We hire out palletizing machines to food and drink packers, run them under our own service contracts and pay for every repair. We need a floor-standing palletizing robot arm, complete with its gripper for whole rows of cartons.

1. Load: 180 kg at the tool face, gripper included, at 3,200 mm reach from the machine's centre.
2. Rows: closed-top cartons, 1,480 to 1,560 mm long together, up to 115 kg. They can be touched only from above and at the row's two ends. A row must not fall if power or air fails.
3. Stacks: row centres 1.5 to 2.5 m from the machine's centre, row tops 0.4 to 2.2 m above the floor, rows always level. Pallets stand up to 165° to either side of the front.
4. Pace: at least 90°/s about the base with full load. Placing repeats within ±0.5 mm.
5. Floor: concrete, within a circle of 1.3 m. The whole machine weighs at most 1,700 kg, for our trucks.
6. Tool face to ISO 9409-1-160-6-M10, for our other grippers.
7. Supplies: 400 V three-phase, 12 kW on average, and air at 6 bar. The control cabinet is ours and stands apart; its cables must unplug at the machine.
8. Place: indoor packing halls with carton dust and wet-cleaned floors.
9. Service: at most four points to grease by hand. Any motor must come out without taking the arm apart.
10. Volume and cost: 400 a year, at a making cost near 38,000 euros without the cabinet.

The maker is a jobbing foundry with a general machine shop. It cannot grind gear flanks, and only one of its mills takes pieces over a metre.

**Design reasoning**

## What the stacks and the load ask

The hardest place is the top row at 2.5 m. The cups hang 305 mm below the tool face and the face 250 mm below the wrist axis, so that axis must rise to 2.76 m. The load case is 180 kg at full stretch. With estimated link masses, the shoulder holds:

180 kg × 2.85 m + link arm 310 × 0.68 + forearm 130 × 1.8 + wrist 55 × 2.7, times 9.81 = about 11 kN m.

## Reaching 2.2 m from a small footprint

Links of 1,350 and 1,220 mm, with offsets of 350 mm at the shoulder and 280 mm at the wrist, add up to 3,200 mm. On its base frame alone the shoulder stands at 675 mm. The top outer row then lies 2.80 m from it, and the two links reach 2.57 m. A 700 mm pedestal raises the shoulder to 1,375 mm. At the four corners of the stacking zone the link arm then leans from 15° back to 63° forward, and the forearm points from 10° up to 101° down.

The pedestal is a cone of 10 mm plate on a 1,160 mm floor ring with twelve M20 anchors on 1,080 mm. A moment of 20 kN m pulls the hardest-loaded one with 4M/(nD) = 6 kN.

## Keeping rows level and the shoulder light

| Choice | Options | Outcome |
|---|---|---|
| Level flange | Two rods and a rocker | Five more pivots to grease; with the counterbalance's two that makes seven, and four are allowed |
| | **Servo axis at the wrist** | One more sealed reducer, no rods |
| Shoulder load | No balance | 11 kN m against a reducer rated 7.0 and a motor that gives 36 N m × 231 = 8.3 |
| | Coil spring for 8 kJ | At 600 MPa wire stores about 143 J/kg, so 56 kg of wire |
| | **Oil cylinder with gas accumulators** | About 40 kg in all |
| Holding rows | Forks from below | No access |
| | **Cups above, clamps at the ends** | Fits the access given |

The cylinder pulls on a pin 198 mm from the shoulder axis. Bore 70 less rod 36 leaves 2,831 mm², which at 185 bar gives 52 kN. With the link arm level its lever is 178 mm, so it carries about 9 kN m. The pressure is lower at smaller leans. The motor's share is greatest near 45° forward, an estimated 4.3 kN m.

## Torque at each axis

| Axis | Needed | Reducer, rated | Motor × ratio, before losses | Motor speed |
|---|---|---|---|---|
| A1 base | 3,200 kg m² (estimate) to accelerate | 3,900 N m, peak 9,750 | 7,180 N m | 3,490 rpm at 105°/s |
| A2 shoulder | about 4,300 N m | 7,000 | 8,320 | 4,040 at 105°/s |
| A3 elbow | about 4,000 | 4,900 | 7,600 | 3,690 at 105°/s |
| A5 wrist | about 600, flange level | 1,000 | 1,270 | 4,070 at 173°/s |
| A6 flange | 37 kg m² to accelerate | 490 | 720 | 4,000 at 300°/s |

The motors turn up to 4,500 rpm. At peak torque A1 gains 3 rad/s², so it reaches 90°/s in about half a second. Two motor sizes serve five axes, which helps both the price and the spares shelf.

Each joint runs on the main bearings of its cycloidal reducer. A1's carry about 13 kN m of tilt; the supplier must confirm that rating.

## Gears that the shop can cut

A1 and A6 need hollow centres for cables, so their motors stand beside the axis and drive a centre gear. The shop cannot grind flanks, and ground gears bought in would cost more. So the hobbed pair comes before the reducer. Its 0.2 mm of backlash on a radius of 122.5 mm, divided by 57, is only 0.09 mm at full reach.

Motors 2 and 3 sit in line with their reducers. Motor 5 lies 180 mm behind the wrist axis and drives through a toothed belt. In line, it would stand out on the side where the tool hose runs.

## Turning past 165°

A fixed stop with 36 mm buffers on both sides, a 44 mm nose and a 44 mm lug blocks about 35° of the circle, which leaves ±162°. So the stop slides 74 mm each way before it meets a buffer, and the base turns ±185°.

## The gripper

Twenty-four cups of 170 N lift 4,080 N, against a row of 1,130 N. Flow valves shut off uncovered cups. Clamp 1 draws in to its stop as the datum, and clamp 2 pulls the row against it with 990 N. With 100 mm of stroke they take rows of 1,470 to 1,570 mm. At 105°/s and full reach the row pushes outward with 115 × 1.83² × 3.2 = 1.2 kN. Half of it adds to the outer clamp's 990 N, 1.6 kN in all; the spring-applied rod locks hold 2 kN. Once air fails, vacuum leaks out through the board, and the clamps alone need friction of 1,130 / (2 × 990) = 0.57, more than carton gives. An air receiver behind a check valve, sized by a leak test, must feed the ejector until the row is set down or, in a power cut that stops arm and compressor alike, until a lift truck has raised a pallet under it.

## Materials and processes at 400 a year

| Pieces | Material | Process and what it asks |
|---|---|---|
| Base frame, column, link arm | Ductile iron | Cored sand casting; 2° draft on bosses, 4 mm of stock on machined faces |
| Forearm, swing frame | Aluminium A356-T6 | The same |
| Pedestal | S235 plate | Plasma cut, rolled in quarters, welded; top faced afterwards |
| Gears | 16MnCr5 | Hobbed, case-hardened, bores ground |
| Tool flange, piston rod | 42CrMo4 | Turned, then milled |
| Cylinder bottom, head, rod eye | C45 | Milled |
| Covers, panels | Steel, stainless or aluminium sheet | Laser cut |
| Gripper frame | 6061 and 6063 aluminium | Sawn and drilled |

Welded arms would need many hours for each machine, while patterns are reused 400 times a year. Iron for forearm and wrist would add an estimated 160 kg and nearly use up the mass limit. Both hubs of the link arm are milled in one set-up on the large mill. Column, forearm and pedestal need it too, which makes 1,600 pieces a year; its hours have still to be worked out.

Motors, reducers, belt, accumulators, seals, cups, clamp cylinders, valves and rotary union are bought.

## Cables and hoses

All lines plug into a panel at the base's rear. They rise through A1 in one 54 mm conduit, as torsion cables and an air hose. Loops of 48 mm conduit pass the shoulder and elbow. Air and signals cross A6 in a rotary union with slip ring. Foam gaskets seal the panel and the base's four windows, and each quarter of the pedestal has a drain notch for wash water.

## Assembly and service

The pedestal is welded, levelled and anchored. Column, A1 reducer and base frame go on as one unit, followed by motors 1 and 2, link arm, forearm, wrist, counterbalance and gripper. Motors 1, 2, 3 and 6 withdraw with their gears on the shaft, once the oil is drained. Motor 5 first needs its belt cover, belt and pulleys off. The arm must be propped, since the brake leaves with the motor. Level, with an empty gripper, it pulls down with 7.3 kN m and the counterbalance up with 9, so for motor 2 a strut bolted to the column must hold the link arm both ways. Its section and its seats on both castings have still to be worked out. For motors 3 and 5 the gripper must rest on a stand, or the forearm or wrist would drop.

## Check against the brief

| Need | Verdict |
|---|---|
| 180 kg at 3,200 mm | Met on reducer and motor torque, gripper included; not yet met on the strength of the link arm's foot; A1 bearing rating to be confirmed |
| Rows 1,480–1,560 mm, 115 kg | Met: 1,470–1,570 mm; a gripper of about 52 kg, to be weighed, leaves 128 kg |
| No drop on failure | Not yet met if air fails, alone or in a power cut; to be tested: axis brakes, latching valves, check valve, rod locks |
| Stacking zone, ±165° | Reach met at all four corners, ±185° with the present buffers; with a row pointing at the machine from 1.5 m, the open clamps, screw heads included, come to 1,500 − 853 = 647 mm from its centre, or 602 when clamp 1 holds a 1,560 mm row on the machine's side, and the column's front stop horn to about 640, which is too close: horn or clamp opening must change, and the clearance then be tested |
| 90°/s | Met: 105°/s |
| ±0.5 mm | To be tested |
| 1.3 m circle, 1,700 kg | Met: floor ring of 1,160 mm; about 1,500 kg by estimate, which leaves 200 kg for the changes below, to be added up once they are drawn |
| Tool face | Met: six M10 on 160 mm, centring bore 100 mm |
| 400 V, 12 kW average | To be tested; the motors' ratings add up to 23.5 kW |
| 6 bar air, cables that unplug | Met: clamps and ejector work at 6 bar; five sockets and an air coupling |
| Dust and wet floor | To be tested |
| Four grease points | Met: two |
| Motor exchange | Met for motors 1 and 6; not yet met for 2, 3 and 5, whose strut and stand are still to be designed |
| 400 a year at 38,000 euros | Not costed, and the large mill's capacity not shown; both must be settled before release; served by two motor sizes, sand castings and hobbed gears |

Weak spots that I accept or must change:

- The end buffers do not stop a run at full speed. With the brakes they take an estimated 1.7 of 5.4 kJ on A1 and 2 of 4 kJ on A2. The controller must slow each axis first, and a crash calls for inspection and new buffers. A controller fault could drive the arm through its stops: shock absorbers must take the full energy. At the 70 kN that A1's buffers bear, this needs 5.4 kJ / 70 kN = 77 mm of stroke with the motor cut off, and about 160 mm if it still pushes with 9,750 N m (37 kN at the lug), in place of a 36 mm buffer, so horns, lug and tower must be redrawn for the absorbers' length and force, and still leave the base ±165°.
- With 180 kg on top of the gripper and the flange tilted, A3 and A5 would exceed their ratings. Your controller must limit load and tilt; whether it can is a question still open with you.
- The link arm's open foot sees an estimated ±109 MPa, where as-cast iron bears about ±150. A break there drops arm and row, so its walls must be thickened until the iron bears twice the stress, as usual for castings. The notches at the forearm's stop horns come close to the metal's limit in a crash, so their fillets must grow. Both need testing.
- The pilots for motors 2, 3 and 6 need closer positions than the shop usually holds, so each is inspected.
- Some cast edges need deburring by hand.

None of these changes is in the model below yet. Receiver, absorbers, thicker foot, larger horn fillets, room for the open clamps and the strut's seats on column and link arm hold up its release, as do the cost and the large mill's hours; the strut itself and the stand must be ready before a motor is changed.

design.py (build123d, millimetres) builds the pieces and their assembly, and ends with product, the parts list, where each made piece names the folder of its shop programs. Its other words: bodies: what moves as one, the first standing still; joins: how the copies of a body hold; joints: a tree, each at 0 in the pose drawn; stops: copies that meet at the end of a range; loops: pins that close a linkage; couples: gears, screws, belts and cables; followers: pushed along until they touch; cables: drawn only; order: each copy with the way it comes from, and how far; show: about six seconds of the product at work; stands: false if it is held, hung or bolted down; mounted: what a wall, door or bench holds; pushed: stays until it is moved on; yearly: how many are made in a year; spec: the ratings, loads, sizes and flows of such a product; drives: what moves each axis; tools: tool points with their payload; unit: two parts of one bought reducer or screw; tolerances: datums, sizes and fits that matter, by piece. Part 1 of 6:

FILE: design.py
"""Palletizing robot, 180 kg at 3,200 mm reach, on a welded pedestal, with a vacuum row gripper."""

import math
from bisect import bisect
from collections import namedtuple
from functools import cache
from itertools import accumulate

from build123d import *


# ---------------------------------------------------------------- axes and pose
PEDESTAL_H = 700
A2_X, A2_Z = 350, 675  # shoulder, from the middle of the base's foot
LINK_L = 1350
FOREARM_L = 1220
A6_X, A6_DROP = 280, 250  # tool face, from axis 5
BASE_TURN = 100  # the base's front, from the plane of the arm
LEAN = 20  # link arm, forward of upright
PITCH = 45  # forearm, below level
GRIPPER_TURN = -31
A1_RANGE, A6_RANGE = 185, 350
LEAN_RANGE, ELBOW_RANGE, PITCH_RANGE = (-50, 90), (-19, 161), (-60, 115)

# ---------------------------------------------------------------- shop standards
STOCK = 4  # left on cast faces that are machined
DRAFT = 2
GATE_W, GATE_H = 40, 24
LEAD_IN = 1
EDGE_BREAK, RIM_BREAK, PLATE_BREAK = 0.5, 1, 1.5  # chamfers on laser-cut edges, where a machined face meets the cast skin, and on plasma-cut edges
FIT = 0.04  # comes off a spigot's diameter
PRESS, DOWEL_PRESS, BEARING_PRESS = 0.08, 0.02, 0.01  # interference on the diameter
SQUEEZE = 0.15  # of a seal's section
COARSE = {3: 0.5, 4: 0.7, 5: 0.8, 6: 1, 8: 1.25, 10: 1.5, 12: 1.75, 16: 2, 20: 2.5, 24: 3}
CLEARANCE = {3: 3.4, 4: 4.5, 5: 5.5, 6: 6.6, 8: 9, 10: 11, 12: 13.5, 16: 17.5, 20: 24, 24: 26}  # ISO 273
HEAD_D = {3: 5.5, 4: 7, 5: 8.5, 6: 10, 8: 13, 10: 16, 12: 18, 16: 24}  # ISO 4762
HEAD_KEY = {3: 2.5, 4: 3, 5: 4, 6: 5, 8: 6, 10: 8, 12: 10, 16: 14}
SPOT_FACE = {10: 18, 12: 22, 16: 28, 24: 48}
DRILL_POINT, JIG_DRILL_POINT = 140, 118
G14_D, G14_PITCH = 13.16, 1.337  # ISO 228 G1/4
FINE = 1.5  # pitch of plugs, sockets and glands
OIL_PLUG, OIL_PLUG_SEAT = 16, 24  # DIN 908 M16x1.5
SMALL_PORT, SMALL_PORT_PITCH, SMALL_PORT_DEPTH, GREASE_WAY_D = 10, 1, 10, 3  # grease nipples DIN 71412 and plugs DIN 908, M10x1
NIPPLE_THREAD_L, NIPPLE_FLATS, NIPPLE_HEXAGON_H, NIPPLE_HEAD_D, NIPPLE_HEAD_H = 5.5, 11, 3, 6.5, 7.5
EYE_BOLT_THREAD, FOOT_EYE_BOLT = (16, 30), 20  # for eye bolts DIN 580, by which the castings and the whole robot are hoisted
SEAL_RAMP, SEAL_RAMP_L = 1.4, 4  # 20 degrees, where a moving seal goes into its bore
COVER_THREAD, PAD_D = (6, 12), 32  # threads are given as size and depth
WASHER = {8: (8.4, 16, 1.6), 20: (21, 37, 3), 24: (25, 44, 4)}  # ISO 7089
END_WASHER = {8: (9, 28, 3), 12: (13.5, 44, 4)}  # ISO 7094
LOCK_WASHER = {8: (8.4, 13, 0.8), 12: (13, 18, 1)}  # serrated conical washers, pressed flat
NUT = {8: (13, 6.8), 10: (16, 8.4), 20: (30, 18)}  # ISO 4032
BONDED_SEAL = {14: (14.7, 22, 1.5), 18: (18.7, 26, 1.5)}

# ---------------------------------------------------------------- earth studs, with ring terminals for 16 mm2 and spring washers
EARTH_STUD, EARTH_STUD_L, EARTH_STUD_IN = 8, 30, 12
EARTH_THREAD = (EARTH_STUD, EARTH_STUD_IN + 2)  # the thread and its seat stay free of paint
FOOT_EARTH_TURN, PEDESTAL_EARTH_TURN, PEDESTAL_EARTH_FLAT = 15, 30, 2
EARTH_HOLE = 8.4  # hole in the palm
EARTH_B = 13  # palm width
EARTH_T = 2.0  # palm thickness
EARTH_L = 30  # length overall
EARTH_TUBE = 7.5  # tube diameter
EARTH_INNER = 5.5  # tube bore
EARTH_BARREL = 11  # tube length for the crimp
SPRING_OD = 12.7  # outer diameter, greatest
SPRING_S = 2  # thickness, pressed flat
SPRING_B = 2  # width of the section

# ---------------------------------------------------------------- drives
Bolts = namedtuple("Bolts", "count size circle length")
# A reducer's z runs from the seat of its case toward its output face.
Reducer = namedtuple("Reducer", "flange_d flange_t spigot_d pilot rear front out carrier_d input_d bore case_bolts out_bolts ratio rated kg")
REDUCER_1 = Reducer(470, 30, 400, 20, 70, 60, 70, 340, 130, 106, Bolts(24, 12, 440, 50), Bolts(16, 16, 270, 60), 57, 3900, 112)
REDUCER_2 = Reducer(395, 35, 350, 20, 70, 70, 80, 300, 54, 0, Bolts(24, 12, 373, 55), Bolts(18, 16, 240, 60), 231, 7000, 102)
REDUCER_3 = Reducer(325, 30, 280, 20, 60, 60, 70, 236, 54, 0, Bolts(24, 12, 303, 55), Bolts(16, 16, 178, 60), 211, 4900, 57)
REDUCER_5 = Reducer(190, 18, 160, 12, 38, 42, 50, 128, 25, 0, Bolts(16, 8, 175, 35), Bolts(12, 12, 94, 55), 141, 1000, 14)
REDUCER_6 = Reducer(222, 18, 190, 12, 32, 31, 39, 156, 76, 64, Bolts(12, 8, 206, 35), Bolts(6, 10, 128, 25), 25, 490, 14)
CARRIER_RECESS = 5
HUB_T, HUB_GRIP = 40, 37  # plate on a carrier, and what is left of it under the screw heads

# A motor's z runs from its flange toward its rear cap; flanges and shafts to IEC 60072, keys to DIN 6885.
Plug = namedtuple("Plug", "thread d length back")  # back: from its socket to the motor's rear end
LARGE_PLUG, SMALL_PLUG, SIGNAL_PLUG = Plug(40, 46, 75, 95), Plug(23, 28, 50, 85), Plug(23, 28, 50, 48)
PLUG_PITCH = {23: 1, 40: FINE}
Motor = namedtuple("Motor", "square length flange_t spigot_d bolts hole_d shaft_d shaft_l key end_screw stator_d rotor_d stack bearing_d bearing_w plug kg")
LARGE_MOTOR = Motor(190, 280, 15, 180, Bolts(4, 12, 215, 35), 13.5, 38, 80, 10, 12, 168, 110, 110, 85, 19, LARGE_PLUG, 27)
SMALL_MOTOR = Motor(116, 260, 11, 110, Bolts(4, 8, 130, 25), 10, 24, 50, 8, 8, 100, 62, 110, 62, 16, SMALL_PLUG, 9)
MOTOR_RECESS, MOTOR_WALL, MOTOR_FACE_D = 5, 36, 280
DATUM_BORE = 120  # through the motor's wall: the reducer's side is set up on it, and the motor's pilot is finished through it, in line with the reducer's
KEY_PROUD, KEYWAY_DEPTH = 3, 3.3
SPIGOT_W = 8  # the end of a motor's spigot, which holds an O-ring

Stage = namedtuple("Stage", "module pinion wheel width bore bolts hub_d")
STAGE_1 = Stage(2.5, 28, 98, 30, 120, Bolts(8, 8, 148, 45), 62)
STAGE_6 = Stage(1.5, 30, 96, 18, 72, Bolts(6, 5, 88, 25), 40)
BACKLASH = 0.1
MOTOR_1_OFFSET = STAGE_1.module * (STAGE_1.pinion + STAGE_1.wheel) / 2
MOTOR_6_OFFSET = STAGE_6.module * (STAGE_6.pinion + STAGE_6.wheel) / 2
HUB_PROUD = 1  # pinions and pulleys stand past the shaft's end, so that the end screw clamps them

Tube = namedtuple("Tube", "d bore seat_d seat_l collar_d collar_t length seal_d seal_w bolts")
TUBE_1 = Tube(100, 88, 102, 31, 128, 4, 282, 120, 12, Bolts(3, 5, 116, 10))
TUBE_6 = Tube(60, 52, 62, 13, 84, 3, 146, 72, 8, Bolts(3, 4, 74, 8))
TUBE_GROOVE_Z, TUBE_MOUTH = 6, 2

BELT_PITCH, BELT_W, BELT_TEETH, PULLEY_TEETH = 8, 20, 73, 28  # HTD 584-8M-20
BELT_BACK, BELT_LAND, BELT_TOOTH_H, BELT_TOOTH_W = 1.9, 0.7, 3.2, 4.8
BELT_CENTRES = (BELT_TEETH - PULLEY_TEETH) * BELT_PITCH / 2
PULLEY_R = PULLEY_TEETH * BELT_PITCH / (2 * math.pi)
PULLEY_W, PULLEY_FLANGE, SPACER_D = 26, 2, 38
BELT_TAKE_UP = 1.2  # motor 5 slides so far in its seat, to tension the belt

# ---------------------------------------------------------------- end stops of axes 2 and 3: a cam of the link arm squeezes a buffer against a cast horn
BUFFER_D, BUFFER_H, BUFFER_STUD, BUFFER_STUD_L = 60, 40, 12, 18
BUFFER_THREAD = (BUFFER_STUD, 22)
OVERRUN = 1.5  # degrees past the controller's range at which a cam meets its buffer
CAM_SIZE, CAM_RIB_H = (66, 60), HUB_T - 2
HORN_FOOT_Z, HORN_LAND_Z, CAM_Z, BUFFER_Z, HORN_Z = -30, 61, 68, 97, 126  # to the right of the arm's middle plane
HORN_CORNER, HORN_SLOT_L, HORN_SLOT_W, HORN_FILLET = 12, 110, 20, 5
Stops = namedtuple("Stops", "radius housing_r face_d horn_t sweep ends zero")  # sweep: the angle that a horn's back reaches; ends, zero: where the link arm points
STOPS_2 = Stops(255, 215, 420, 52, 48, (90 - LEAN_RANGE[1], 90 - LEAN_RANGE[0]), 135)
STOPS_3 = Stops(212, 182, 360, 68, 60, (180 + ELBOW_RANGE[0], 180 + ELBOW_RANGE[1]), 300)

# ---------------------------------------------------------------- mastering
# Each axis has a slot in either half. It stands at its reference angle when one gauge, 8 thick, lies in both; the resolver board keeps the count.
ZERO_SLOT_W, ZERO_GAP, ZERO_PAD_R, ZERO_FACE_D = 8, 2, 17, 46
PAD_SLOT_DEPTH, RIM_SLOT_DEPTH, RIM_SLOT_L = 4, 18, 16  # pads that face each other on axes 1 to 3, rims on axes 5 and 6
A1_ZERO_R, A5_ZERO_R, WRIST_ZERO_R, FLANGE_ZERO_R = 262, 99, 114, 94

# ---------------------------------------------------------------- pedestal
FLOOR_RING_D, FLOOR_RING_BORE, FLOOR_RING_T = 1160, 900, 30
ANCHORS = Bolts(12, 20, 1080, 60)  # bonded anchors, drawn only above the floor
JACKS = Bolts(4, 20, ANCHORS.circle, 60)  # threads for the screws that level the pedestal while it is grouted
TOP_PLATE_D, TOP_PLATE_BORE, TOP_PLATE_T, TOP_PLATE_STOCK = 870, 560, 37, 3
SHELL_FOOT_R, SHELL_TOP_R, SHELL_T, SHELL_COUNT = 485, 415, 10, 4  # inside radii
SHELL_H = PEDESTAL_H - FLOOR_RING_T - TOP_PLATE_T
WEEP_H, WEEP_FROM, WEEP_TO = 20, 40, 45  # a drain notch in the foot of each quarter, between these angles; the grout inside is level with the ring
FOOT_CIRCLE, FOOT_BOLT, FOOT_BOLT_L, FOOT_PAIR = 760, 24, 65, 12
FOOT_PIN, FOOT_PIN_L = 20, 50
DIAMOND_SHANK, DIAMOND_STUD = (16, 34), (8, 18)

# ---------------------------------------------------------------- base frame: z = 0 at its foot, its rear toward -x
FOOT_R, FOOT_T, FOOT_GRIP = 415, 30, 27
CONE_FOOT_R, CONE_TOP_R, CONE_TOP_Z, DECK_R, BASE_WALL = 348, 232, 200, 192, 22
FEED_PAD_T, FEED_PAD_SPAN = (10, 26), 24  # at the foot and under the deck; two such pads feed the foot from the deck's risers
A1_SEAT_Z = 300
DECK_Z = A1_SEAT_Z - REDUCER_1.out
WINDOW_R, WINDOW_Z, WINDOW_LEAN, WINDOW_SIZE, WINDOW_ANGLES = 272, 122, 55, (76, 130), (50, 130, 230, 310)
WINDOW_CORNER, WINDOW_PAD_OUT, WINDOW_PAD, WINDOW_PAD_R, WINDOW_PAD_Z = 16, 13, (108, 172), 268, 184  # flat pads, left as cast
WINDOW_COVER, WINDOW_COVER_T, WINDOW_THREAD, WINDOW_GASKET_T, WINDOW_REBATE_DEPTH = (126, 160), 4, (6, 14), 5, 3.5
DRAIN_VALVE, DRAIN_VALVE_STUD_L, HOSE_TAIL, DRAIN_BORE, DRAIN_HOSE_D = 20, 12, (13, 24), 9, 18  # the oil of axis 1 is led out through a cover
BOX_X, BOX_W, BOX_H, BOX_WALL = -420, 286, 205, 25  # connector box
PANEL_W, PANEL_H, PANEL_T, PANEL_Z = 250, 170, 6, 110
PANEL_MOUTH, PANEL_CORNER, BASE_GASKET_W, BASE_GASKET_PLAY = (196, 120), 15, 7, 0.3
LARGE_SOCKET, SMALL_SOCKET, SOCKET_STUD_L, PANEL_SOCKET_PITCH = 40, 25, 14, (60, 70)
TOWER_X, TOWER_SIZE, TOWER_Z = -337, (108, 316), 345  # trailing stop
STOP_SIZE, STOP_NOSE_W, STOP_NOSE_R, STOP_TRAVEL, STOP_PLAY = (44, 80, 60), 44, 252, 74, 0.2
STOP_NOSE_H, STOP_CORNER, STOP_COVER_T, STOP_COVER_THREAD = 40, 11, 8, (8, 20)
BLOCK_BUFFER, BLOCK_BUFFER_X, BLOCK_BUFFER_THREAD = (60, 38, 36), 20, (8, 11)
STOP_POCKET_L = 2 * (STOP_TRAVEL + BLOCK_BUFFER[2]) + STOP_NOSE_W
TOWER_END_WALL = (TOWER_SIZE[1] - STOP_POCKET_L) / 2

# ---------------------------------------------------------------- rotating column: z = 0 at the base's foot
# Rows: x, bottom, top, left side, right side, fullness, parting.
COLUMN_ROWS = [(-505, 548, 708, -60, 158, 4, 0), (-380, 500, 712, -90, 160, 4, 0), (-260, 420, 716, -135, 160, 4, 0), (-100, 385, 724, -165, 158, 4, 0),
               (20, 380, 750, -165, 132, 3.8, 0), (130, 385, 818, -140, 78, (3.5, 3.2), 0), (240, 408, 872, -105, 46, (3.5, 3), 0), (565, 460, 890, -72, 44, (3.5, 2.6), 0)]
SHOULDER_ROOM_ROWS = [(70, 440, 730, -128, 40, 3.5, 0), (130, 428, 775, -118, 46, 3.4, 0), (200, 430, 814, -96, 30, 3.2, 0), (290, 450, 822, -68, 20, 3, 0)]
RING_R, RING_TOP_Z, COLUMN_BOSS_R = 240, 385, 215
COLUMN_DECK_Z, MOTOR_1_Z, GEAR_ROOM_Z = 470, 475, 443
TAIL_Y = -110  # inner face of the tail
TAIL_FILLET = 20  # between that face and the deck, where the counterbalance bends the tail outward
REST_Z, REST_SIZE = 888, (56, 40)  # pad on which the casting stands for its first cut
A2_SEAT_Y, A2_SEAT_R, MOTOR_2_Y = -50, REDUCER_2.flange_d / 2 + 6, 95
MOTOR_1_PAD_X, MOTOR_1_PAD_Y, MOTOR_1_PAD_CORNER = (-MOTOR_1_OFFSET - 100, -54), LARGE_MOTOR.square / 2, 12
STOP_LUG_R, STOP_LUG_W, STOP_LUG_TOP, STOP_LUG_FACE_D = 276, 44, 350, 72
PIVOT_X, PIVOT_Z, PIVOT_Y, PIVOT_BOSS_R, PIVOT_CORE_R = -434, 631, -210, 50, 11
PIVOT_BACK_D, PIVOT_BACK_DEPTH = 48, 14  # counterbore for the screw that draws the pivot pin onto its collar
TAIL_PAD_Z, TAIL_PAD_SIZE = 712, (56, 44)
A2_PLUG_R, A2_PLUG_Y, PLUG_BOSS_R = 161, 72, 18
RISER_TOP_Z, RISER_D, RISER_BEND_R = 580, 54, 165  # upper holder and conduit (bore 48) of the harness on axis 1
RDC_X, RDC_Z, RDC_Y = -350, 620, -104  # resolver box
RDC_SIZE, RDC_WALL, RDC_FLOOR, RDC_LID_T, RDC_CORNER = (170, 120, 44), 10, 8, 3, 12
GASKET_W, GASKET_T, REBATE_DEPTH = 5, 3, 2
BOARD_SIZE, BOARD_T, BOARD_LIFT, BOARD_PLUG_Y = (140, 90), 1.6, 10, 29
GLAND, GLAND_PITCH, GLAND_Z = 12, 22, 28

# ---------------------------------------------------------------- link arm: x from axis 2 to axis 3, y to its rear, z to the robot's right
LINK_MID = 232
LINK_ROWS = [(-200, -200, 200, 132, 345, (3.5, 5), LINK_MID), (200, -182, 182, 132, 350, (3.5, 4.5), LINK_MID), (450, -153, 155, 135, 345, (3.5, 4), LINK_MID),
             (800, -138, 140, 136, 335, (3.5, 4), LINK_MID), (1100, -149, 149, 134, 325, (3.5, 4.5), LINK_MID), (1522, -172, 172, 132, 300, (3.5, 5), LINK_MID)]
LINK_FOOT_R, LINK_HEAD_R, LINK_WALL = 200, 172, 14
LINK_SEAT_Z = REDUCER_2.out - A2_SEAT_Y
FOOT_ARCH, FOOT_ARCH_R, HEAD_MOUTH_R = (-70, -5), 214, 120
EAR_AT, EAR_R, EAR_Z, EAR_FOOT_Z, EAR_SLOT = (34, 195), 70, 318, 158, 58
# The open foot passes the arm's side bending to the hub through the ends of two walls, so these are thick, and blended where they stand on hub and ear
FOOT_PAD = ((60, -180, 40), (220, -176, 12))  # x, y and radius of its ends, inside the front wall
ARCH_FILLET, SLOT_FILLET, SCREW_ROOM_FILLET = 30, 20, 12
SLOT_HEEL, EAR_POCKET = (40, 140, 40), ((130, 112, 28), (170, 122, 40))
BALANCER_Z = 235
LOBE_R, LOBE_SIZE = 200, (52, 44)  # lifting lobe on the head
SHOULDER_POST_SPOT, ELBOW_POST_AT, EARTH_SPOT = (35, -10), (LINK_L - 56, 18), (LINK_L + 40, 0)
LONG_POST_H, SHOULDER_POST_H, ELBOW_POST_H, HOLDER_POST_DEPTH = 100, 60, 25, 18
ELBOW_HOLDER_AT, BRACKET_T = (1135, 38), 12

# ---------------------------------------------------------------- forearm: x from axis 3 to axis 5, y up, z to the robot's right
FOREARM_ROWS = [(-182, -182, 182, -105, 54, (4, 3), 0), (200, -170, 152, -100, 56, (3.6, 3), 0), (450, -130, 122, -88, 82, 3.2, 0), (750, -110, 106, -76, 80, 3.2, 0),
                (1000, -106, 104, -64, 74, 4, 0), (1330, -110, 110, -54, 72, 4.5, 0)]
ELBOW_R, TIP_R, FOREARM_WALL = 182, 110, 14
FOREARM_ROOM = (162, 956)
A3_SEAT_R, A5_SEAT_R, MOTOR_3_BOSS_R, HOLDER_BOSS_R, LEAD_BOSS_R = ELBOW_R - 6, REDUCER_5.flange_d / 2 + 5, 132, 18, 14
A3_SEAT_Z, MOTOR_3_Z = LINK_SEAT_Z - REDUCER_3.out, -112
A3_PLUG_R, A5_PLUG_Y, HORN_ROOT_Z = 118, 111, 18
BRACE_REACH, BRACE_SWEEP = 20, 24  # the rear horn's brace starts so far outside the buffer, and meets the housing so many degrees before the cam
A5_SEAT_Z, MOTOR_5_Z, MOTOR_5_POCKET = -60, 12, 140
MOTOR_5_X = FOREARM_L - BELT_CENTRES
BELT_FLOOR_Z, BELT_RIM_Z, BELT_ROOM_R, BELT_RIM_R = 36, 80, 54, 78
COVER_T, CAP_X, CAP_D, CAP_HOLE = 6, 1100, 104, 70
INPUT_BEARING, INPUT_SEAL = (25, 52, 15), (32, 45, 7)  # 6205 and DIN 3760
SUPPORT_BEARING, SUPPORT_BEARING_Z, INPUT_NECK_D = (17, 35, 10), 36, 21  # 6003, tight on the far end of the input shaft and floating in the carrier
RETAINER_D, RETAINER_BORE, RETAINER_T, RETAINER_BOLTS, END_PLAY = 100, 46, 2, Bolts(3, 4, 88, 8), 0.2
CORE_HOLES, CORE_HOLE_D, CORE_CAP, CORE_CAP_GRIP, CORE_FACE_D = [(480, -83), (830, -67)], 76, (82, 8, 90), 2, 94  # x and face of the holes that carry the core, and their caps
# The leads of motors 3 and 5 leave the guard through a grommet, and run in clamps along the left side, clear of the casting; spots as seen from there
LEAD_SPOTS, LEAD_TURNS, LEAD_PAD_Z, LEAD_CLAMP_H = [(300, -104), (565, -56), (720, 20), (868, 68)], (190, 30, 22, 35), -92, 28
LARGE_LEAD_D, SMALL_LEAD_D, SIGNAL_LEAD_D, GROMMET = 14, 10, 6, (50, 68, 3)
HOLDER_SPOTS, HOLDER_Z = [(600, 10), (790, -50)], 88
GUARD_X, GUARD_Y, GUARD_SCREW_X = 320, 168, (30, 170)
GUARD_FLOOR, GUARD_L, GUARD_W, GUARD_H, GUARD_T, GUARD_BEND_R = 210, 320, 120, 115, 2, 3
GUARD_BREAK = 0.2  # what the brush takes off the cut edges
GUARD_LAND, GUARD_CORNER, GUARD_WINDOW, GUARD_WINDOW_D = 15, 10, (112, 56), 60
CONDUIT_D, HOLDER_H, HOLDER_STUD, HOLDER_STUD_L, HOLDER_FACE_D = 48, 42, 10, 12, 40
HOLDER_THREAD, GUARD_THREAD = (HOLDER_STUD, 15), (HOLDER_STUD, 18)

# ---------------------------------------------------------------- wrist: origin on axis 5, level
NECK_ROWS = [(-108, -108, 108, -152, 20, (3, 6), 0), (60, -104, 92, -151, 20, (3, 6), 0), (130, -97, 62, -144, 34, (3, 5.5), 0), (200, -84, 26, -120, 62, (3, 4.5), 0), (262, -58, 22, -84, 76, 3.5, 0)]
NECK_ROOM_ROWS = [(100, -78, 54, -90, 4, 4, -40), (196, -64, 0, -88, 30, 4, -40)]
NECK_SLOPE, CHEEK_R, NECK_START = 28, 108, 122
CHEEK_Y = REDUCER_5.out - A5_SEAT_Z
CHEEK_GRIP, CHEEK_RECESS_D = 32, 124
WASHER_RING = (68, 120, 5)  # hard steel, which spreads the output screws' 55 kN each over the aluminium
WRIST_R, WRIST_BULGE_R, WRIST_FACE_D, MOTOR_6_TURN = 120, 80, 330, -70
A6_SEAT_Z, MOTOR_6_Z, WRIST_ROOM_Z = -187, -91, -114
WRIST_HOLDER = (196, -60)
WRIST_DATUM_BORE = TUBE_6.d + 4  # bored with the reducer's pilot; the motor's pilot and the seal's seat are set up on it
FLANGE_D, FLANGE_BORE, FLANGE_BORE_DEPTH, FLANGE_PIN = 200, 100, 8, 10  # ISO 9409-1-160-6-M10
TOOL_BOLTS = Bolts(6, 10, 160, 35)
FLANGE_T = A6_DROP + A6_SEAT_Z - REDUCER_6.out
FLANGE_GRIP, COLLAR_RECESS = 12, (85, 5.5)  # the cable tube's collar and screws lie below the centring bore's floor
FLANGE_DRAIN_R, FLANGE_DRAIN_Z, FLANGE_DRAIN_D, FLANGE_DRAIN_SEAT = 37, 18.5, 6, (15, 4)
# Rotary union with slip ring: its housing hangs under the adapter plate, its stem reaches up through axis 6 to a fork on the wrist
UNION_D, UNION_L, UNION_FLANGE, UNION_SPIGOT_L, UNION_BOLTS = 78, 70, (110, 8), 4, Bolts(4, 6, 92, 16)
UNION_STEM_D, UNION_STEM_TOP, UNION_FLATS, UNION_FLATS_L = 40, 215, 34, 60
FORK_Z, FORK_TURN, FORK_T, FORK_SIZE, FORK_TIP, FORK_SPOTS = -89, 110, 4, (100, 52), 14, [(54, 0), (76, 0)]

# ---------------------------------------------------------------- counterbalance: along its axis from the rear pivot
PIN_D, PIN_HEAD_D, PIN_HEAD_T, LINK_PIN_L = 40, 84, 10, 155
KEEPER_BOLTS = Bolts(2, 8, 62, 25)
PIVOT_SEAT_D, PIVOT_SEAT_L, PIVOT_COLLAR_D, PIVOT_COLLAR_T = 50, 70, 60, 8
PIVOT_BEARING, PIVOT_RACE_D = (40, 80, 28), 60  # sealed spherical roller bearing, which follows the tail as it bends
INNER_SHOULDER_D, OUTER_SHOULDER_D = 49, 72
REAR_EYE_R, REAR_EYE_W, REAR_NIPPLE_R, REAR_NIPPLE_TURN = 62, 44, 61, 135
EYE_R, EYE_W, EYE_BORE, EYE_L, EYE_SHANK = 52, 50, 50, 72, 50
EYE_SEAT_D = EYE_BORE - 0.06  # the needle bearings are pressed in
NEEDLE_W, NEEDLE_SEAL_W = 20, 4  # NK 40/20 and G 40x50x4
ROD_THREAD, ROD_PITCH, EYE_STUD_L = 27, 2, 33  # both studs, ISO 6020-2; 350 N m preloads them to 65 kN, above the greatest pull
BORE_D, BARREL_D, BARREL_SEAT_D, BARREL_L, BARREL_SEAT = 70, 86, 84, 330, 12
BOTTOM_X, BOTTOM_T, BREATHER, BREATHER_SPOT = 55, 26, 5, (-32, 0)
TIE_BOLTS = Bolts(4, 10, 104, 400)
BARREL_X = BOTTOM_X + BOTTOM_T - BARREL_SEAT
HEAD_X = BARREL_X + BARREL_L - BARREL_SEAT
HEAD_SQUARE, HEAD_T, HEAD_SPAN, HEAD_WING = 100, 55, 262, 44
WING_TIP_L, WING_TIP_T = 30, 40  # stepped, so that the link arm can squeeze its rear buffer
OIL_ROOM_D, OIL_ROOM_DEPTH, OIL_WAY_Z, OIL_WAY_D, OIL_WAY_PLUG = 60, 36, 26, 12.5, 14
PORT_Y, PORT = 107, 18
ACCUMULATOR_D, ACCUMULATOR_L, ACCUMULATOR_NECK = 124, 165, 75
ROD_D, ROD_L, ROD_RAMP = 36, 409, 1
ROD_NECK_D, ROD_NECK_L, ROD_NECK_RAMP_L = 35, 31, 3  # the seals pass over the flats without touching their edges
ROD_FLATS, ROD_FLATS_L, ROD_FLATS_BACK = 30, 20, 20  # for the spanner that holds against piston and eye; they stop 15 short of the wiper
ROD_SEAL, ROD_SEAL_Z = (36, 44, 6), 4  # the groove is 1 longer than the ring
WIPER_GROOVE, WIPER_MOUTH_D, WIPER_H, WIPER_Z = (44, 5), 41.5, 8, 17  # housing ISO 6195 A, open in front for the lip
BUSH_D, BUSH_T, BUSH_SPIGOT_D, BUSH_SPIGOT = 76, 24, 48, 18
BUSH_BOLTS = Bolts(4, 6, 62, 35)
PISTON_D, PISTON_L, PISTON_STUD_L, STUD_SEAL_D, PISTON_SEAL_Z = 69.6, 34, 32, 29, 18
SPANNER_HOLE, SPANNER_CIRCLE = (8, 10), 46  # for a pin spanner, in the piston's back
PISTON_LOCK, PISTON_LOCK_Z, PISTON_LOCK_SUNK = (6, 10), 13, 9  # set screw, on the dry side of the seal
PISTON_SEAL, GUIDE_BAND, GUIDE_BAND_LAND = (59, 4.2), (66.9, 4), 4  # root and width of the grooves, ISO 7425-1 and ISO 10766
CORD, GROOVE_W, GROOVE_DEPTH = 3, 4, 2.4  # O-rings, ISO 3601

# ---------------------------------------------------------------- gripper: z = 0 at the tool face, x along the row
ADAPTER_SIZE, ADAPTER_BORE = (300, 330, 20), 70
BEAM_L, BEAM_W, BEAM_H, BEAM_WALL, BEAM_CORNER, BEAM_Y = 1500, 40, 50, 5, 1, 140
SLEEVE_D, SLEEVE_BORE, SLEEVE_HOLE, SLEEVE_L = 18, 12, 18.5, BEAM_H - BEAM_WALL  # keeps the frame screws from crushing the beam
CROSS_BAR_X, CROSS_BAR_SIZE = (-625, -125, 125, 625), (60, 320, 20)
POST_D, POST_WALL, POST_L, POST_THREAD_L = 25, 6, 30, 23
RAIL_L, RAIL_W, RAIL_H, RAIL_BORE, RAIL_BORE_Z = 680, 30, 55, 11.8, 17
CUP_PITCH, CUPS_ON_RAIL, CUP_D, STEM_L, FLOW_VALVE_L = 125, 6, 80, 50, 20
VALVE_PLATE_X, VALVE_PLATE_SIZE = 340, (200, 320, 5)
# The cups carry the goods; the clamps square a row of 1,470 to 1,570 mm and steady it as the arm swings.
# Clamp 1 draws in to its stop and locks, as the datum. Clamp 2 then draws the row against it and locks too.
CLAMP_STROKE, CLAMP_BORE, CLAMP_ROD_D, CLAMP_REAR, CLAMP_BODY, YOKE_T = 100, 50, 20, 116, (210, 148, 64), 14
AIR_BAR = 6
CLAMP_PULL = round(math.pi / 4 * (CLAMP_BORE ** 2 - CLAMP_ROD_D ** 2) * AIR_BAR / 10)  # newtons, on the rod side
ROD_LOCK_D, ROD_LOCK_H, ROD_LOCK_AT = 40, 36, -34
CLAMP_POST_D, CLAMP_POST_WALL, CLAMP_POST_L, CLAMP_THREAD = 20, 5, 95, (8, 18)
CLAMP_PLATE_SIZE = (340, 165, 10)

UP, DOWN = (Align.CENTER, Align.CENTER, Align.MIN), (Align.CENTER, Align.CENTER, Align.MAX)
FLIP = Rot(180, 0, 0)


# ---------------------------------------------------------------- hole patterns


def polar(radius, angle, centre=(0, 0)):
    return centre[0] + radius * math.cos(math.radians(angle)), centre[1] + radius * math.sin(math.radians(angle))


def circle_of(bolts, start=0.5):
    """A ring of holes, the first so many pitches past +x."""
    return [polar(bolts.circle / 2, (k + start) * 360 / bolts.count) for k in range(bolts.count)]


def corners(x, y):
    return [(x, y), (-x, y), (-x, -y), (x, -y)]


FOOT_SPOTS = [polar(FOOT_CIRCLE / 2, corner + side * FOOT_PAIR) for corner in (45, 135, 225, 315) for side in (-1, 1)]
FOOT_PIN_SPOTS = [(0, FOOT_CIRCLE / 2), (0, -FOOT_CIRCLE / 2)]
TOP_PLATE_PIN_HOLES = list(zip(FOOT_PIN_SPOTS, (FOOT_PIN - DOWEL_PRESS, DIAMOND_SHANK[0])))
PANEL_SCREW_SPOTS = corners(PANEL_W / 2 - 13, PANEL_H / 2 - 12) + [(0, side * (PANEL_H / 2 - 12)) for side in (1, -1)]
LARGE_SOCKET_SPOTS, SMALL_SOCKET_SPOTS = ([(i * PANEL_SOCKET_PITCH[0], j * PANEL_SOCKET_PITCH[1] / 2) for i in (-1, 0, 1)] for j in (-1, 1))
PANEL_EARTH_SPOTS = [(side * PANEL_SOCKET_PITCH[0] / 2, 5) for side in (1, -1)]
DECK_EARTH_SPOT, FOOT_EARTH_SPOT = polar(178, -WINDOW_ANGLES[1]), polar(FOOT_CIRCLE / 2, FOOT_EARTH_TURN)
FOOT_EYE_SPOTS = [polar(FOOT_CIRCLE / 2, corner) for corner in (45, 135, 225, 315)]
WINDOW_SCREW_SPOTS = corners(WINDOW_COVER[0] / 2 - 9, 45)
STOP_COVER_SPOTS = [(-37, -100), (-37, 0), (-37, 100), (38, -144), (38, 144)]
DRAIN_SPOT, BASE_HOLDER_SPOT = (90, 0), (-178, 0)
A2_PLUG_SPOTS, A3_PLUG_SPOTS = ([(0, r), (0, -r)] for r in (A2_PLUG_R, A3_PLUG_R))
ELBOW_POST_SPOTS, ELBOW_HOLDER_SPOTS = ([(x, y), (x, -y)] for x, y in (ELBOW_POST_AT, ELBOW_HOLDER_AT))
HOLDER_POST_SPOTS = [SHOULDER_POST_SPOT, *ELBOW_POST_SPOTS]
COLUMN_PLUG_SPOT, COLUMN_HOLDER_SPOT = (15, 95), (-60, 134)
WRIST_PLUG_SPOT = polar(66, 40, (A6_X, 0))
MOTOR_6_SPOT = polar(MOTOR_6_OFFSET, MOTOR_6_TURN, (A6_X, 0))
RDC_FIX_SPOTS, RDC_LID_SPOTS, BOARD_SPOTS = corners(40, 25), corners(RDC_SIZE[0] / 2 - 7, RDC_SIZE[1] / 2 - 7), corners(BOARD_SIZE[0] / 2 - 6, BOARD_SIZE[1] / 2 - 6)
GLAND_SPOTS = [((k - 2.5) * GLAND_PITCH, 0) for k in range(6)]
FLANGE_PIN_SPOT = (TOOL_BOLTS.circle / 2, 0)
ADAPTER_SPOTS = corners(CROSS_BAR_X[2], BEAM_Y)
RAIL_X = (CROSS_BAR_X[2] + CROSS_BAR_X[3]) / 2
RAIL_POST_SPOTS = [(x - RAIL_X, 0) for x in CROSS_BAR_X[2:]]
CUP_SPOTS = [((k - (CUPS_ON_RAIL - 1) / 2) * CUP_PITCH, 0) for k in range(CUPS_ON_RAIL)]
VALVE_PLATE_SPOTS = corners(VALVE_PLATE_SIZE[0] / 2 - 20, BEAM_Y)
VALVE_AT, EJECTOR_AT, UNIT_SCREW_X = (0, -55), (0, 60), 70
CLAMP_FIX_SPOTS, CLAMP_PLATE_SPOTS = corners(18, 54), corners(62, 20)


# ---------------------------------------------------------------- lofted bodies


def section(x, y0, y1, z0, z1, n, mid, slope, side):
    """The outline across X at x: y0 to y1 wide at height mid, z0 to z1 high. n: 2 an ellipse, 3 full, 6 nearly square; (above, below) if they differ. Both halves lean in from mid by slope, the draft."""
    y, half, edges = (y0 + y1) / 2, (y1 - y0) / 2, []
    for high, power in zip((z1 - mid, z0 - mid), n if isinstance(n, tuple) else (n, n)):
        if abs(high) < 1e-6:
            edges.append(Edge.make_line((x, y1, mid), (x, y0, mid)))
            continue
        lean = min(slope * abs(high), 0.6 * half)
        turns = [k * math.pi / 400 for k in range(401)]
        rise = [abs(math.sin(t)) ** (2 / power) if 0 < k < 400 else 0 for k, t in enumerate(turns)]
        fine = [Vector(x, y + (half - lean * r) * math.copysign(abs(math.cos(t)) ** (2 / power), math.cos(t)), mid + high * r) for t, r in zip(turns, rise)]
        run = [0, *accumulate((b - a).length for a, b in zip(fine, fine[1:]))]
        spots = [(bisect(run, s := run[-1] * k / 12) - 1, s) for k in range(1, 12)]
        points = [fine[0], *(fine[i] + (fine[i + 1] - fine[i]) * ((s - run[i]) / (run[i + 1] - run[i])) for i, s in spots), fine[-1]]
        ways = [Vector(0, -lean, way * high).normalized() * (run[-1] / 12) for way in (1, -1)]
        edges.append(Edge.make_spline(points, ways, parameters=list(range(13)), scale=False))
    return Wire([edges[side < 0], Edge.make_line((x, y0, mid), (x, y1, mid))] if side else edges)


def rounded(s, depth, how):
    """Rows that close the end s over depth: a "dome", a barrel about "y" or "z" (which narrows at its tip, for draft), or "flat" with an edge of that radius."""
    x, y0, y1, z0, z1, n, mid = s
    y, out = (y0 + y1) / 2, []
    for f in (0.12, 0.2, 0.3, 0.4, 0.5, 0.6, 0.7, 0.8, 0.87, 0.93, 0.97, 0.99, 1):
        fy, fz = {"dome": (f, f), "y": (1, f), "z": (f, 1 - (1 - f) ** 4 * 1.3), "flat": (1, 1)}[how]
        edge = abs(depth) * (1 - f) * (how == "flat")
        out.append((x + depth * (1 - math.sqrt(1 - f * f)), y + (y0 - y) * fy + edge, y + (y1 - y) * fy - edge, mid + (z0 - mid) * fz + edge, mid + (z1 - mid) * fz - edge, n, mid))
    return out


def even(rows):
    """Rows at even steps, on curves that pass through the given ones and never overshoot them: a loft through uneven sections bulges."""
    flat = [(*r[:5], *(r[5] if isinstance(r[5], tuple) else (r[5], r[5])), r[6]) for r in rows]
    steps = [math.hypot(b[0] - a[0], max(abs(v - u) for u, v in zip(a[1:5], b[1:5]))) for a, b in zip(flat, flat[1:])]
    rates = [[(v - u) / h for u, v in zip(a, b)] for a, b, h in zip(flat, flat[1:], steps)]
    slopes = [rates[0], *([2 * p * q / (p + q) if p * q > 0 else 0 for p, q in zip(a, b)] for a, b in zip(rates, rates[1:])), rates[-1]]
    out, count = [], min(max(round(sum(steps) / 15), 20), 40)
    for i in range(count):
        s, k = i * sum(steps) / (count - 1), 0
        while k < len(steps) - 1 and s > steps[k]:
            s, k = s - steps[k], k + 1
        t, h = s / steps[k], steps[k]
        r = [(1 + 2 * t) * (1 - t) ** 2 * a + t * (1 - t) ** 2 * h * p + t * t * (3 - 2 * t) * b + t * t * (t - 1) * h * q for a, b, p, q in zip(flat[k], flat[k + 1], slopes[k], slopes[k + 1])]
        out.append((*r[:5], (r[5], r[6]), r[7]))
    return out


def laid(rows, wall, start, end, past):
    rows = [(*r[:5], r[5] if len(r) > 5 else 2.5, r[6] if len(r) > 6 else (r[3] + r[4]) / 2) for r in rows]
    if wall:
        slope = lambda k, i: (rows[min(k + 1, len(rows) - 1)][i] - rows[max(k - 1, 0)][i]) / (rows[min(k + 1, len(rows) - 1)][0] - rows[max(k - 1, 0)][0])
        rows = [(r[0], *(r[i] + wall * math.hypot(1, slope(k, i)) * (1 if i % 2 else -1) for i in range(1, 5)), *r[5:]) for k, r in enumerate(rows)]
    for way, how in ((1, start), (-1, end)):
        first, rest = (rows[0], rows[1:]) if way > 0 else (rows[-1], rows[-2::-1])
        first = (first[0] + way * (wall if how else -past * bool(wall)), *first[1:])
        rows = ((rounded(first, way * max(how[0] - wall, 1), how[1]) if how else [first]) + rest)[::way]
    return even(rows)


def body(rows, wall=0.0, start=None, end=None, side=0, past=1.0, draft=1.5, at=Plane.XY):
    """A smooth solid along X through rows (x, y0, y1, z0, z1, n, mid); n and mid may be left off; mid = z0 (a flat bottom) is for solid bodies with square or dome ends only.
    start, end: (depth, "dome", "y", "z" or "flat") closes that end inside the first or last x, round or with an edge radius, and the next row lies further in than depth; None cuts it square and leaves it open.
    With wall: the room inside, which runs past an open end. side: 1 or -1 gives only what lies above or below mid; a room then reaches 1 past it, so that a half shell is the one less the other. at: where X, Y and Z lie."""
    rows = [(*r[:6], r[6] - side * bool(wall)) for r in laid(rows, wall, start, end, past)]
    near = [(rows[max(k - 1, 0)], rows[min(k + 1, len(rows) - 1)]) for k in range(len(rows))]
    steep = [min(math.hypot(1, max(abs(b[1] - a[1]), abs(b[2] - a[2])) / (b[0] - a[0])), 4) for a, b in near]
    return Solid.make_loft([at * section(*r, math.tan(math.radians(draft)) * s, side) for r, s in zip(rows, steep)])


# ---------------------------------------------------------------- sketches and features that many pieces share


def half_section(points, radius=0):
    """The face in the XZ plane through (r, z) points, for a revolve about Z; corners off the axis are rounded by radius."""
    face = Face(Wire.make_polygon([(r, 0, z) for r, z in points]))
    return face.fillet_2d(radius, [v for v in face.vertices() if v.X > 0.01]) if radius else face


def outline(points, radius=0):
    face = Face(Wire.make_polygon(points))
    return face.fillet_2d(radius, face.vertices()) if radius else face


def band(*circles):
    """The lines and arcs of a band round these (x, y, radius) circles; they are given anticlockwise."""
    pairs = list(zip(circles, circles[1:] + circles[:1]))
    normals = [math.degrees(math.atan2(b[1] - a[1], b[0] - a[0]) - math.acos((a[2] - b[2]) / math.dist(a[:2], b[:2]))) for a, b in pairs]
    edges = []
    for (a, b), normal, following in zip(pairs, normals, normals[1:] + normals[:1]):
        middle = normal + (following - normal) % 360 / 2
        edges += [Edge.make_line(polar(a[2], normal, a), polar(b[2], normal, b)), Edge.make_three_point_arc(*(polar(b[2], angle, b) for angle in (normal, middle, following)))]
    return edges


def hull(*circles):
    return Face(Wire(band(*circles)))


def spun(points, radius=0):
    with BuildPart() as solid:
        revolve(half_section(points, radius), Axis.Z)
    return solid.part


def boss(radius, height, edge=0):
    """A drafted round boss on z = 0, with that radius at its top."""
    with BuildPart() as solid:
        Cone(radius + height * math.tan(math.radians(DRAFT)), radius, height, align=UP)
        if edge:
            fillet(solid.edges().sort_by(Axis.Z)[-1], edge)
    return solid.part


def drafted(face, above, below=0, edge=0, draft=DRAFT):
    """A prism that tapers both ways from a face on z = 0."""
    with BuildPart() as solid:
        extrude(face, above, taper=draft)
        if below:
            extrude(-face, below, taper=draft)
        if edge:
            rims = solid.edges().group_by(Axis.Z)
            fillet(rims[-1] + rims[0] if below else rims[-1], edge)
    return solid.part


def rectangle(length, width, radius=0):
    return outline(corners(length / 2, width / 2), radius)


def gate_land(length=0):
    """The flat at which a casting's gate is cut off, facing +x at the origin; with a length, the gate too."""
    edge, flat = GATE_W / 2, (GATE_W / 2 - 2, GATE_H / 2)
    with BuildPart() as land:
        extrude(Plane.YZ.offset(-8) * outline([(edge, 0), *corners(*flat)[:2], (-edge, 0), *corners(*flat)[2:]]), 8 + length)
    return land.part


def casting(outside, *cores):
    add(outside)
    for core in cores:
        add(core, mode=Mode.SUBTRACT)


def at_each(place, spots, z=0):
    return [place * Pos(x, y, z) for x, y in spots]


def tap_drill(size, pitch=None):
    return round((size - (pitch or COARSE[size])) * 20) / 20


def drill_tip(d, angle=DRILL_POINT):
    return d / 2 / math.tan(math.radians(angle / 2)) if d <= 25 else 0


def thread_depth(bolts, grip):
    """Two pitches deeper than the screw's tip."""
    return math.ceil(bolts.length - grip + 2 * COARSE[bolts.size])


def sink(place, spots, points):
    """Cuts a turned hollow at each spot of a face; the face's z points out of the metal."""
    tool = spun(points)
    add([spot * tool for spot in at_each(place, spots)], mode=Mode.SUBTRACT)


def tapped(place, spots, size, depth, pitch=None):
    core, drilled_to = tap_drill(size, pitch), depth + 2 * (pitch or COARSE[size])
    sink(place, spots, [(0, 0), (size / 2, 0), (size / 2, -depth), (core / 2, -depth), (core / 2, -drilled_to), (0, -drilled_to - drill_tip(core))])


def bored(place, spots, d, depth, lead=0):
    mouth = [(d / 2 + lead, 0), (d / 2, -lead)] if lead else [(d / 2, 0)]
    sink(place, spots, [(0, 0), *mouth, (d / 2, -depth), (0, -depth)])


def faced(place, spots, d, height=30):
    bored(place * Pos(0, 0, height), spots, d, height)


CENTRE = [(0, 0)]


def case_seat(place, reducer, face_d):
    """Face, H7 pilot and ring of threads for a reducer's case."""
    faced(place, CENTRE, face_d)
    bored(place, CENTRE, reducer.spigot_d, reducer.pilot + 2, LEAD_IN)
    tapped(place, circle_of(reducer.case_bolts), reducer.case_bolts.size, thread_depth(reducer.case_bolts, reducer.flange_t))


def carrier_seat(place, reducer, face_d, grip=HUB_GRIP):
    """Rim, H7 recess and ring of spot-faced holes for a reducer's carrier; place lies on the recess's floor."""
    rim, size = place * Pos(0, 0, CARRIER_RECESS), reducer.out_bolts.size
    faced(rim, CENTRE, face_d, 2 * STOCK)
    bored(rim, CENTRE, reducer.carrier_d, CARRIER_RECESS, LEAD_IN)
    bored(place, circle_of(reducer.out_bolts), CLEARANCE[size], grip)
    bored(place * Pos(0, 0, -grip), circle_of(reducer.out_bolts), SPOT_FACE[size], 15)


def motor_seat(place, motor, face_d=0, play=0):
    if face_d:
        faced(place, CENTRE, face_d)
    bored(place, CENTRE, motor.spigot_d + 2 * play, MOTOR_RECESS, LEAD_IN / 2)
    tapped(place, circle_of(motor.bolts), motor.bolts.size, thread_depth(motor.bolts, motor.flange_t))


def oil_holes(place, spots, depth):
    faced(place, spots, OIL_PLUG_SEAT, 15)
    bored(place, spots, OIL_PLUG, depth)


Rim = namedtuple("Rim", "place edges")  # lines and arcs that run anticlockwise round a machined face


def round_rim(place, radius, angles=(0, 360)):
    return Rim(place, [Edge.make_circle(radius, start_angle=start, end_angle=end) for start, end in zip(angles, angles[1:])])


def break_rims(rims):
    """Chamfers each rim; the cut runs on past it, as the cast skin leans out."""
    cuts = []
    for place, edges in rims:
        for edge in edges:
            out, up = (edge % 0).cross(Vector(0, 0, RIM_BREAK)), Vector(0, 0, RIM_BREAK)
            wedge = outline([edge @ 0 + out * u + up * v for u, v in ((-2, 1), (1, -2), (1, 1))])
            if edge.geom_type == GeomType.LINE:
                cuts.append(place * Solid.extrude(wedge, edge @ 1 - edge @ 0))
            else:
                cuts.append(place * Solid.revolve(wedge, round(math.degrees(edge.length / edge.radius), 6), Axis(edge.arc_center, (0, 0, 1))))
    add(cuts, mode=Mode.SUBTRACT)


Slot = namedtuple("Slot", "place start end width depth root", defaults=[0])  # along the place's x, between the centres of its round ends; root: the radius at its floor


def mill_slot(slot):
    with BuildPart(mode=Mode.PRIVATE) as cut:
        extrude(hull((slot.start, 0, slot.width / 2), (slot.end, 0, slot.width / 2)), -slot.depth)
        if slot.root:
            fillet(cut.edges().group_by(Axis.Z)[0], slot.root)
    add(slot.place * cut.part, mode=Mode.SUBTRACT)


def pad_slot(place, length=ZERO_FACE_D):
    return Slot(place, -length / 2, length / 2, ZERO_SLOT_W, PAD_SLOT_DEPTH)


def rim_slot(place, radius):
    return Slot(place, radius, radius + RIM_SLOT_L, ZERO_SLOT_W, RIM_SLOT_DEPTH)


def side_flat(face, half_l, depth):
    """The cut that flattens an upright face with the side of a cutter; the face's y points up or down."""
    middle = (face * Pos(0, 0, HORN_SLOT_W / 2)).position
    return Slot(Plane(middle + (0, 0, depth / 2), x_dir=face.x_axis.direction).location, -half_l, half_l, HORN_SLOT_W, depth)


ABUTMENT_Y = CAM_SIZE[1] / 2 + BUFFER_H

def cam_ends(stops):
    """The two ways that the link arm points as its cam meets a buffer, each with the side on which the buffer lies."""
    return [(end + side * OVERRUN, side) for end, side in zip(stops.ends, (-1, 1))]


def beside_cams(stops, *circles):
    """A band round these circles at either end of the cam's sweep; x runs along the cam, y away from it."""
    return [Rot(0, 0, angle) * hull(*[(x, side * y, r) for x, y, r in circles][::side]) for angle, side in cam_ends(stops)]


def horns(stops, seat_z):
    """Both horns, clear of the reducer's flange, the webs that tie them to the housing, and the mastering pad; z = 0 is the arm's middle plane."""
    front, heel_r = ABUTMENT_Y - 2 * STOCK + HORN_CORNER, stops.face_d / 2 + HORN_CORNER + 3
    toe, heel = ((math.sqrt(heel_r ** 2 - y ** 2), y, HORN_CORNER) for y in (front, front + stops.horn_t - 2 * HORN_CORNER))
    back = (stops.radius + 10, front + stops.horn_t - HORN_CORNER - 20)
    prongs = beside_cams(stops, toe, (stops.radius + 26, front, HORN_CORNER), (*back, 20), heel)
    webs = beside_cams(stops, (stops.radius, front + 2, HORN_CORNER), (*back, 18), (*polar(stops.housing_r - 14, stops.sweep), 14), (stops.housing_r - 34, front + 2, HORN_CORNER))
    turn = Rot(0, 0, stops.zero)
    lug = turn * drafted(hull((stops.radius, 0, ZERO_PAD_R + 6), (stops.housing_r - 20, 0, ZERO_PAD_R + 10)), seat_z - 3, STOCK)
    pad = turn * Pos(stops.radius, 0, 1) * boss(ZERO_PAD_R, CAM_Z - ZERO_GAP + STOCK - 1)
    return [*(drafted(shape, HORN_Z, -HORN_FOOT_Z, edge=6) for shape in prongs), *(drafted(shape, seat_z - 3, -HORN_FOOT_Z - 3) for shape in webs), lug, pad]


def abutment_slots(place, stops):
    length = HORN_SLOT_L - HORN_SLOT_W
    return [Slot(place * Rot(0, 0, angle) * Pos(stops.radius, side * (ABUTMENT_Y - HORN_SLOT_W / 2), HORN_Z), -length / 2, length / 2, HORN_SLOT_W, HORN_Z - HORN_LAND_Z, HORN_FILLET)
            for angle, side in cam_ends(stops)]


def buffer_seats(place, stops):
    return [place * Rot(0, 0, angle) * Pos(stops.radius, side * ABUTMENT_Y, BUFFER_Z) * Rot(side * 90, 0, 0) for angle, side in cam_ends(stops)]


def zero_pad(place, stops):
    return place * Rot(0, 0, stops.zero) * Pos(stops.radius, 0, CAM_Z - ZERO_GAP)


def machine_stops(place, stops):
    faced(zero_pad(place, stops), CENTRE, ZERO_FACE_D)
    for slot in (*abutment_slots(place, stops), pad_slot(zero_pad(place, stops))):
        mill_slot(slot)
    for seat in buffer_seats(place, stops):
        tapped(seat, CENTRE, *BUFFER_THREAD)


def relief_r(reducer):
    return reducer.out_bolts.circle / 2 - 1.4 * reducer.out_bolts.size


def hub_relief(reducer):
    """The cast hollow in the middle of a carrier's seat."""
    r = relief_r(reducer)
    return spun([(0, -6), (r - 6, -6), (r + 6, 12), (0, 12)])


def gear_outline(module, teeth):
    """Involute teeth of 20 degrees, the first on +x."""
    pitch_r, pressure = module * teeth / 2, math.radians(20)
    base_r, root_r, tip_r = pitch_r * math.cos(pressure), pitch_r - 1.25 * module, pitch_r + module

    def half_angle(r):
        roll = math.acos(min(base_r / r, 1))
        return math.degrees((math.pi * module / 2 - BACKLASH) / (2 * pitch_r) + math.tan(pressure) - pressure - math.tan(roll) + roll)

    foot_r, edges = max(base_r, root_r + 0.35 * module), []
    root_angle = half_angle(foot_r) + math.degrees(0.15 * module / root_r)
    for k in range(teeth):
        middle = 360 * k / teeth
        for side in (-1, 1):
            flank = [polar(r, middle + side * half_angle(r)) for r in (foot_r, pitch_r, tip_r)]
            edges += [Edge.make_line(polar(root_r, middle + side * root_angle), flank[0]), Edge.make_three_point_arc(*flank)]
        edges.append(Edge.make_three_point_arc(*(polar(tip_r, middle + side * half_angle(tip_r)) for side in (-1, 0, 1))))
        edges.append(Edge.make_line(polar(root_r, middle + root_angle), polar(root_r, middle + 360 / teeth - root_angle)))
    return Face(Wire(edges))


# ---------------------------------------------------------------- machined faces of the castings, each with its z out of the metal
BASE_DECK = Pos(0, 0, DECK_Z)
UNDER_DECK = Pos(0, 0, DECK_Z - HUB_GRIP) * FLIP
BASE_PANEL = Plane((BOX_X, 0, PANEL_Z), x_dir=(0, -1, 0), z_dir=(-1, 0, 0)).location
BASE_TOWER = Pos(TOWER_X, 0, TOWER_Z)
BASE_WINDOWS = [Rot(0, 0, angle) * Pos(WINDOW_R, 0, WINDOW_Z) * Rot(0, WINDOW_LEAN, 0) * Pos(0, 0, WINDOW_PAD_OUT) for angle in WINDOW_ANGLES]
BASE_EARTHS = [UNDER_DECK * Pos(*DECK_EARTH_SPOT) * Rot(0, 0, 90 - WINDOW_ANGLES[1]), Pos(*FOOT_EARTH_SPOT, FOOT_GRIP) * Rot(0, 0, FOOT_EARTH_TURN + 200)]
TOP_PLATE_EARTH = Plane((*polar(TOP_PLATE_D / 2 - PEDESTAL_EARTH_FLAT, PEDESTAL_EARTH_TURN), TOP_PLATE_T / 2), x_dir=polar(1, PEDESTAL_EARTH_TURN + 90), z_dir=polar(1, PEDESTAL_EARTH_TURN)).location
RIGHT, LEFT = Rot(90, 0, 0), Rot(-90, 0, 0)
TOWER_ENDS = [BASE_TOWER * Pos(BLOCK_BUFFER_X, side * TOWER_SIZE[1] / 2, -STOP_NOSE_H / 2) * face for side, face in ((-1, RIGHT), (1, LEFT))]
BASE_ZERO, COLUMN_ZERO = Pos(A1_ZERO_R, 0, A1_SEAT_Z - ZERO_GAP), Pos(A1_ZERO_R, 0, A1_SEAT_Z) * FLIP
SHOULDER = Pos(A2_X, 0, A2_Z) * RIGHT
COLUMN_A1 = Pos(0, 0, A1_SEAT_Z) * FLIP
COLUMN_A2 = Pos(A2_X, A2_SEAT_Y, A2_Z) * RIGHT
COLUMN_MOTOR_1 = Pos(-MOTOR_1_OFFSET, 0, MOTOR_1_Z)
COLUMN_MOTOR_2 = Pos(A2_X, MOTOR_2_Y, A2_Z) * LEFT
COLUMN_DECK = Pos(0, 0, COLUMN_DECK_Z - 2)
COLUMN_PIVOT = Pos(PIVOT_X, PIVOT_Y, PIVOT_Z) * RIGHT
COLUMN_PIVOT_BACK = Pos(PIVOT_X, TAIL_Y - PIVOT_BACK_DEPTH, PIVOT_Z) * LEFT
COLUMN_SEAL = Pos(0, 0, MOTOR_1_Z + STOCK)
COLUMN_PLUGS = Pos(A2_X, A2_PLUG_Y, A2_Z) * LEFT
COLUMN_POST = Pos(0, -HOLDER_H - SHOULDER_POST_H, RISER_TOP_Z) * LEFT
COLUMN_EYES = [Pos(A2_X, 0, REST_Z), Pos(PIVOT_X, TAIL_Y - TAIL_PAD_SIZE[1] / 2, TAIL_PAD_Z)]
COLUMN_RDC = Pos(RDC_X, RDC_Y, RDC_Z) * LEFT * Rot(0, 0, 180)
LINK_A2 = Pos(0, 0, LINK_SEAT_Z) * FLIP
LINK_A3 = Pos(LINK_L, 0, LINK_SEAT_Z) * FLIP
LINK_EAR = Pos(*EAR_AT, EAR_Z)
LINK_FLOOR = Pos(0, 0, LINK_SEAT_Z + HUB_GRIP)
LINK_CAMS = [Pos(x, 0, CAM_Z) * FLIP for x in (STOPS_2.radius, LINK_L - STOPS_3.radius)]
BASE_GATE, LINK_GATE, FOREARM_GATE = Pos(FOOT_R + 1, 0, -STOCK), Pos(LINK_L + LOBE_R, 0, LINK_MID), Pos(FOREARM_L + TIP_R + 1, 0, 0)
FOREARM_A3 = Pos(0, 0, A3_SEAT_Z)
FOREARM_A5 = Pos(FOREARM_L, 0, A5_SEAT_Z) * FLIP
FOREARM_MOTOR_3 = Pos(0, 0, MOTOR_3_Z) * FLIP
FOREARM_MOTOR_5 = Pos(MOTOR_5_X, 0, MOTOR_5_Z) * FLIP
FOREARM_BEARING = Pos(FOREARM_L, 0, BELT_FLOOR_Z - RETAINER_T)
FOREARM_RIM = Pos(FOREARM_L - BELT_CENTRES / 2, 0, BELT_RIM_Z)
FOREARM_GUARD = Pos(GUARD_X, GUARD_Y, 0) * LEFT
FOREARM_LEADS, FOREARM_CAPS = Pos(0, 0, LEAD_PAD_Z) * FLIP, [Pos(x, 0, z) * FLIP for x, z in CORE_HOLES]
FOREARM_PLUGS = [Pos(FOREARM_L, side * A5_PLUG_Y, 0) * face for side, face in ((1, LEFT), (-1, RIGHT))]
WRIST_A5 = Pos(0, CHEEK_Y, 0) * RIGHT
WRIST_A6 = Pos(A6_X, 0, A6_SEAT_Z) * FLIP
WRIST_DECK = Pos(0, 0, MOTOR_6_Z)
WRIST_FORK = Pos(A6_X, 0, FORK_Z) * Rot(0, 0, FORK_TURN)
WRIST_MOTOR_6 = Pos(*MOTOR_6_SPOT, MOTOR_6_Z) * Rot(0, 0, MOTOR_6_TURN - 90)
NECK = Plane.XZ.rotated((0, NECK_SLOPE, 0))
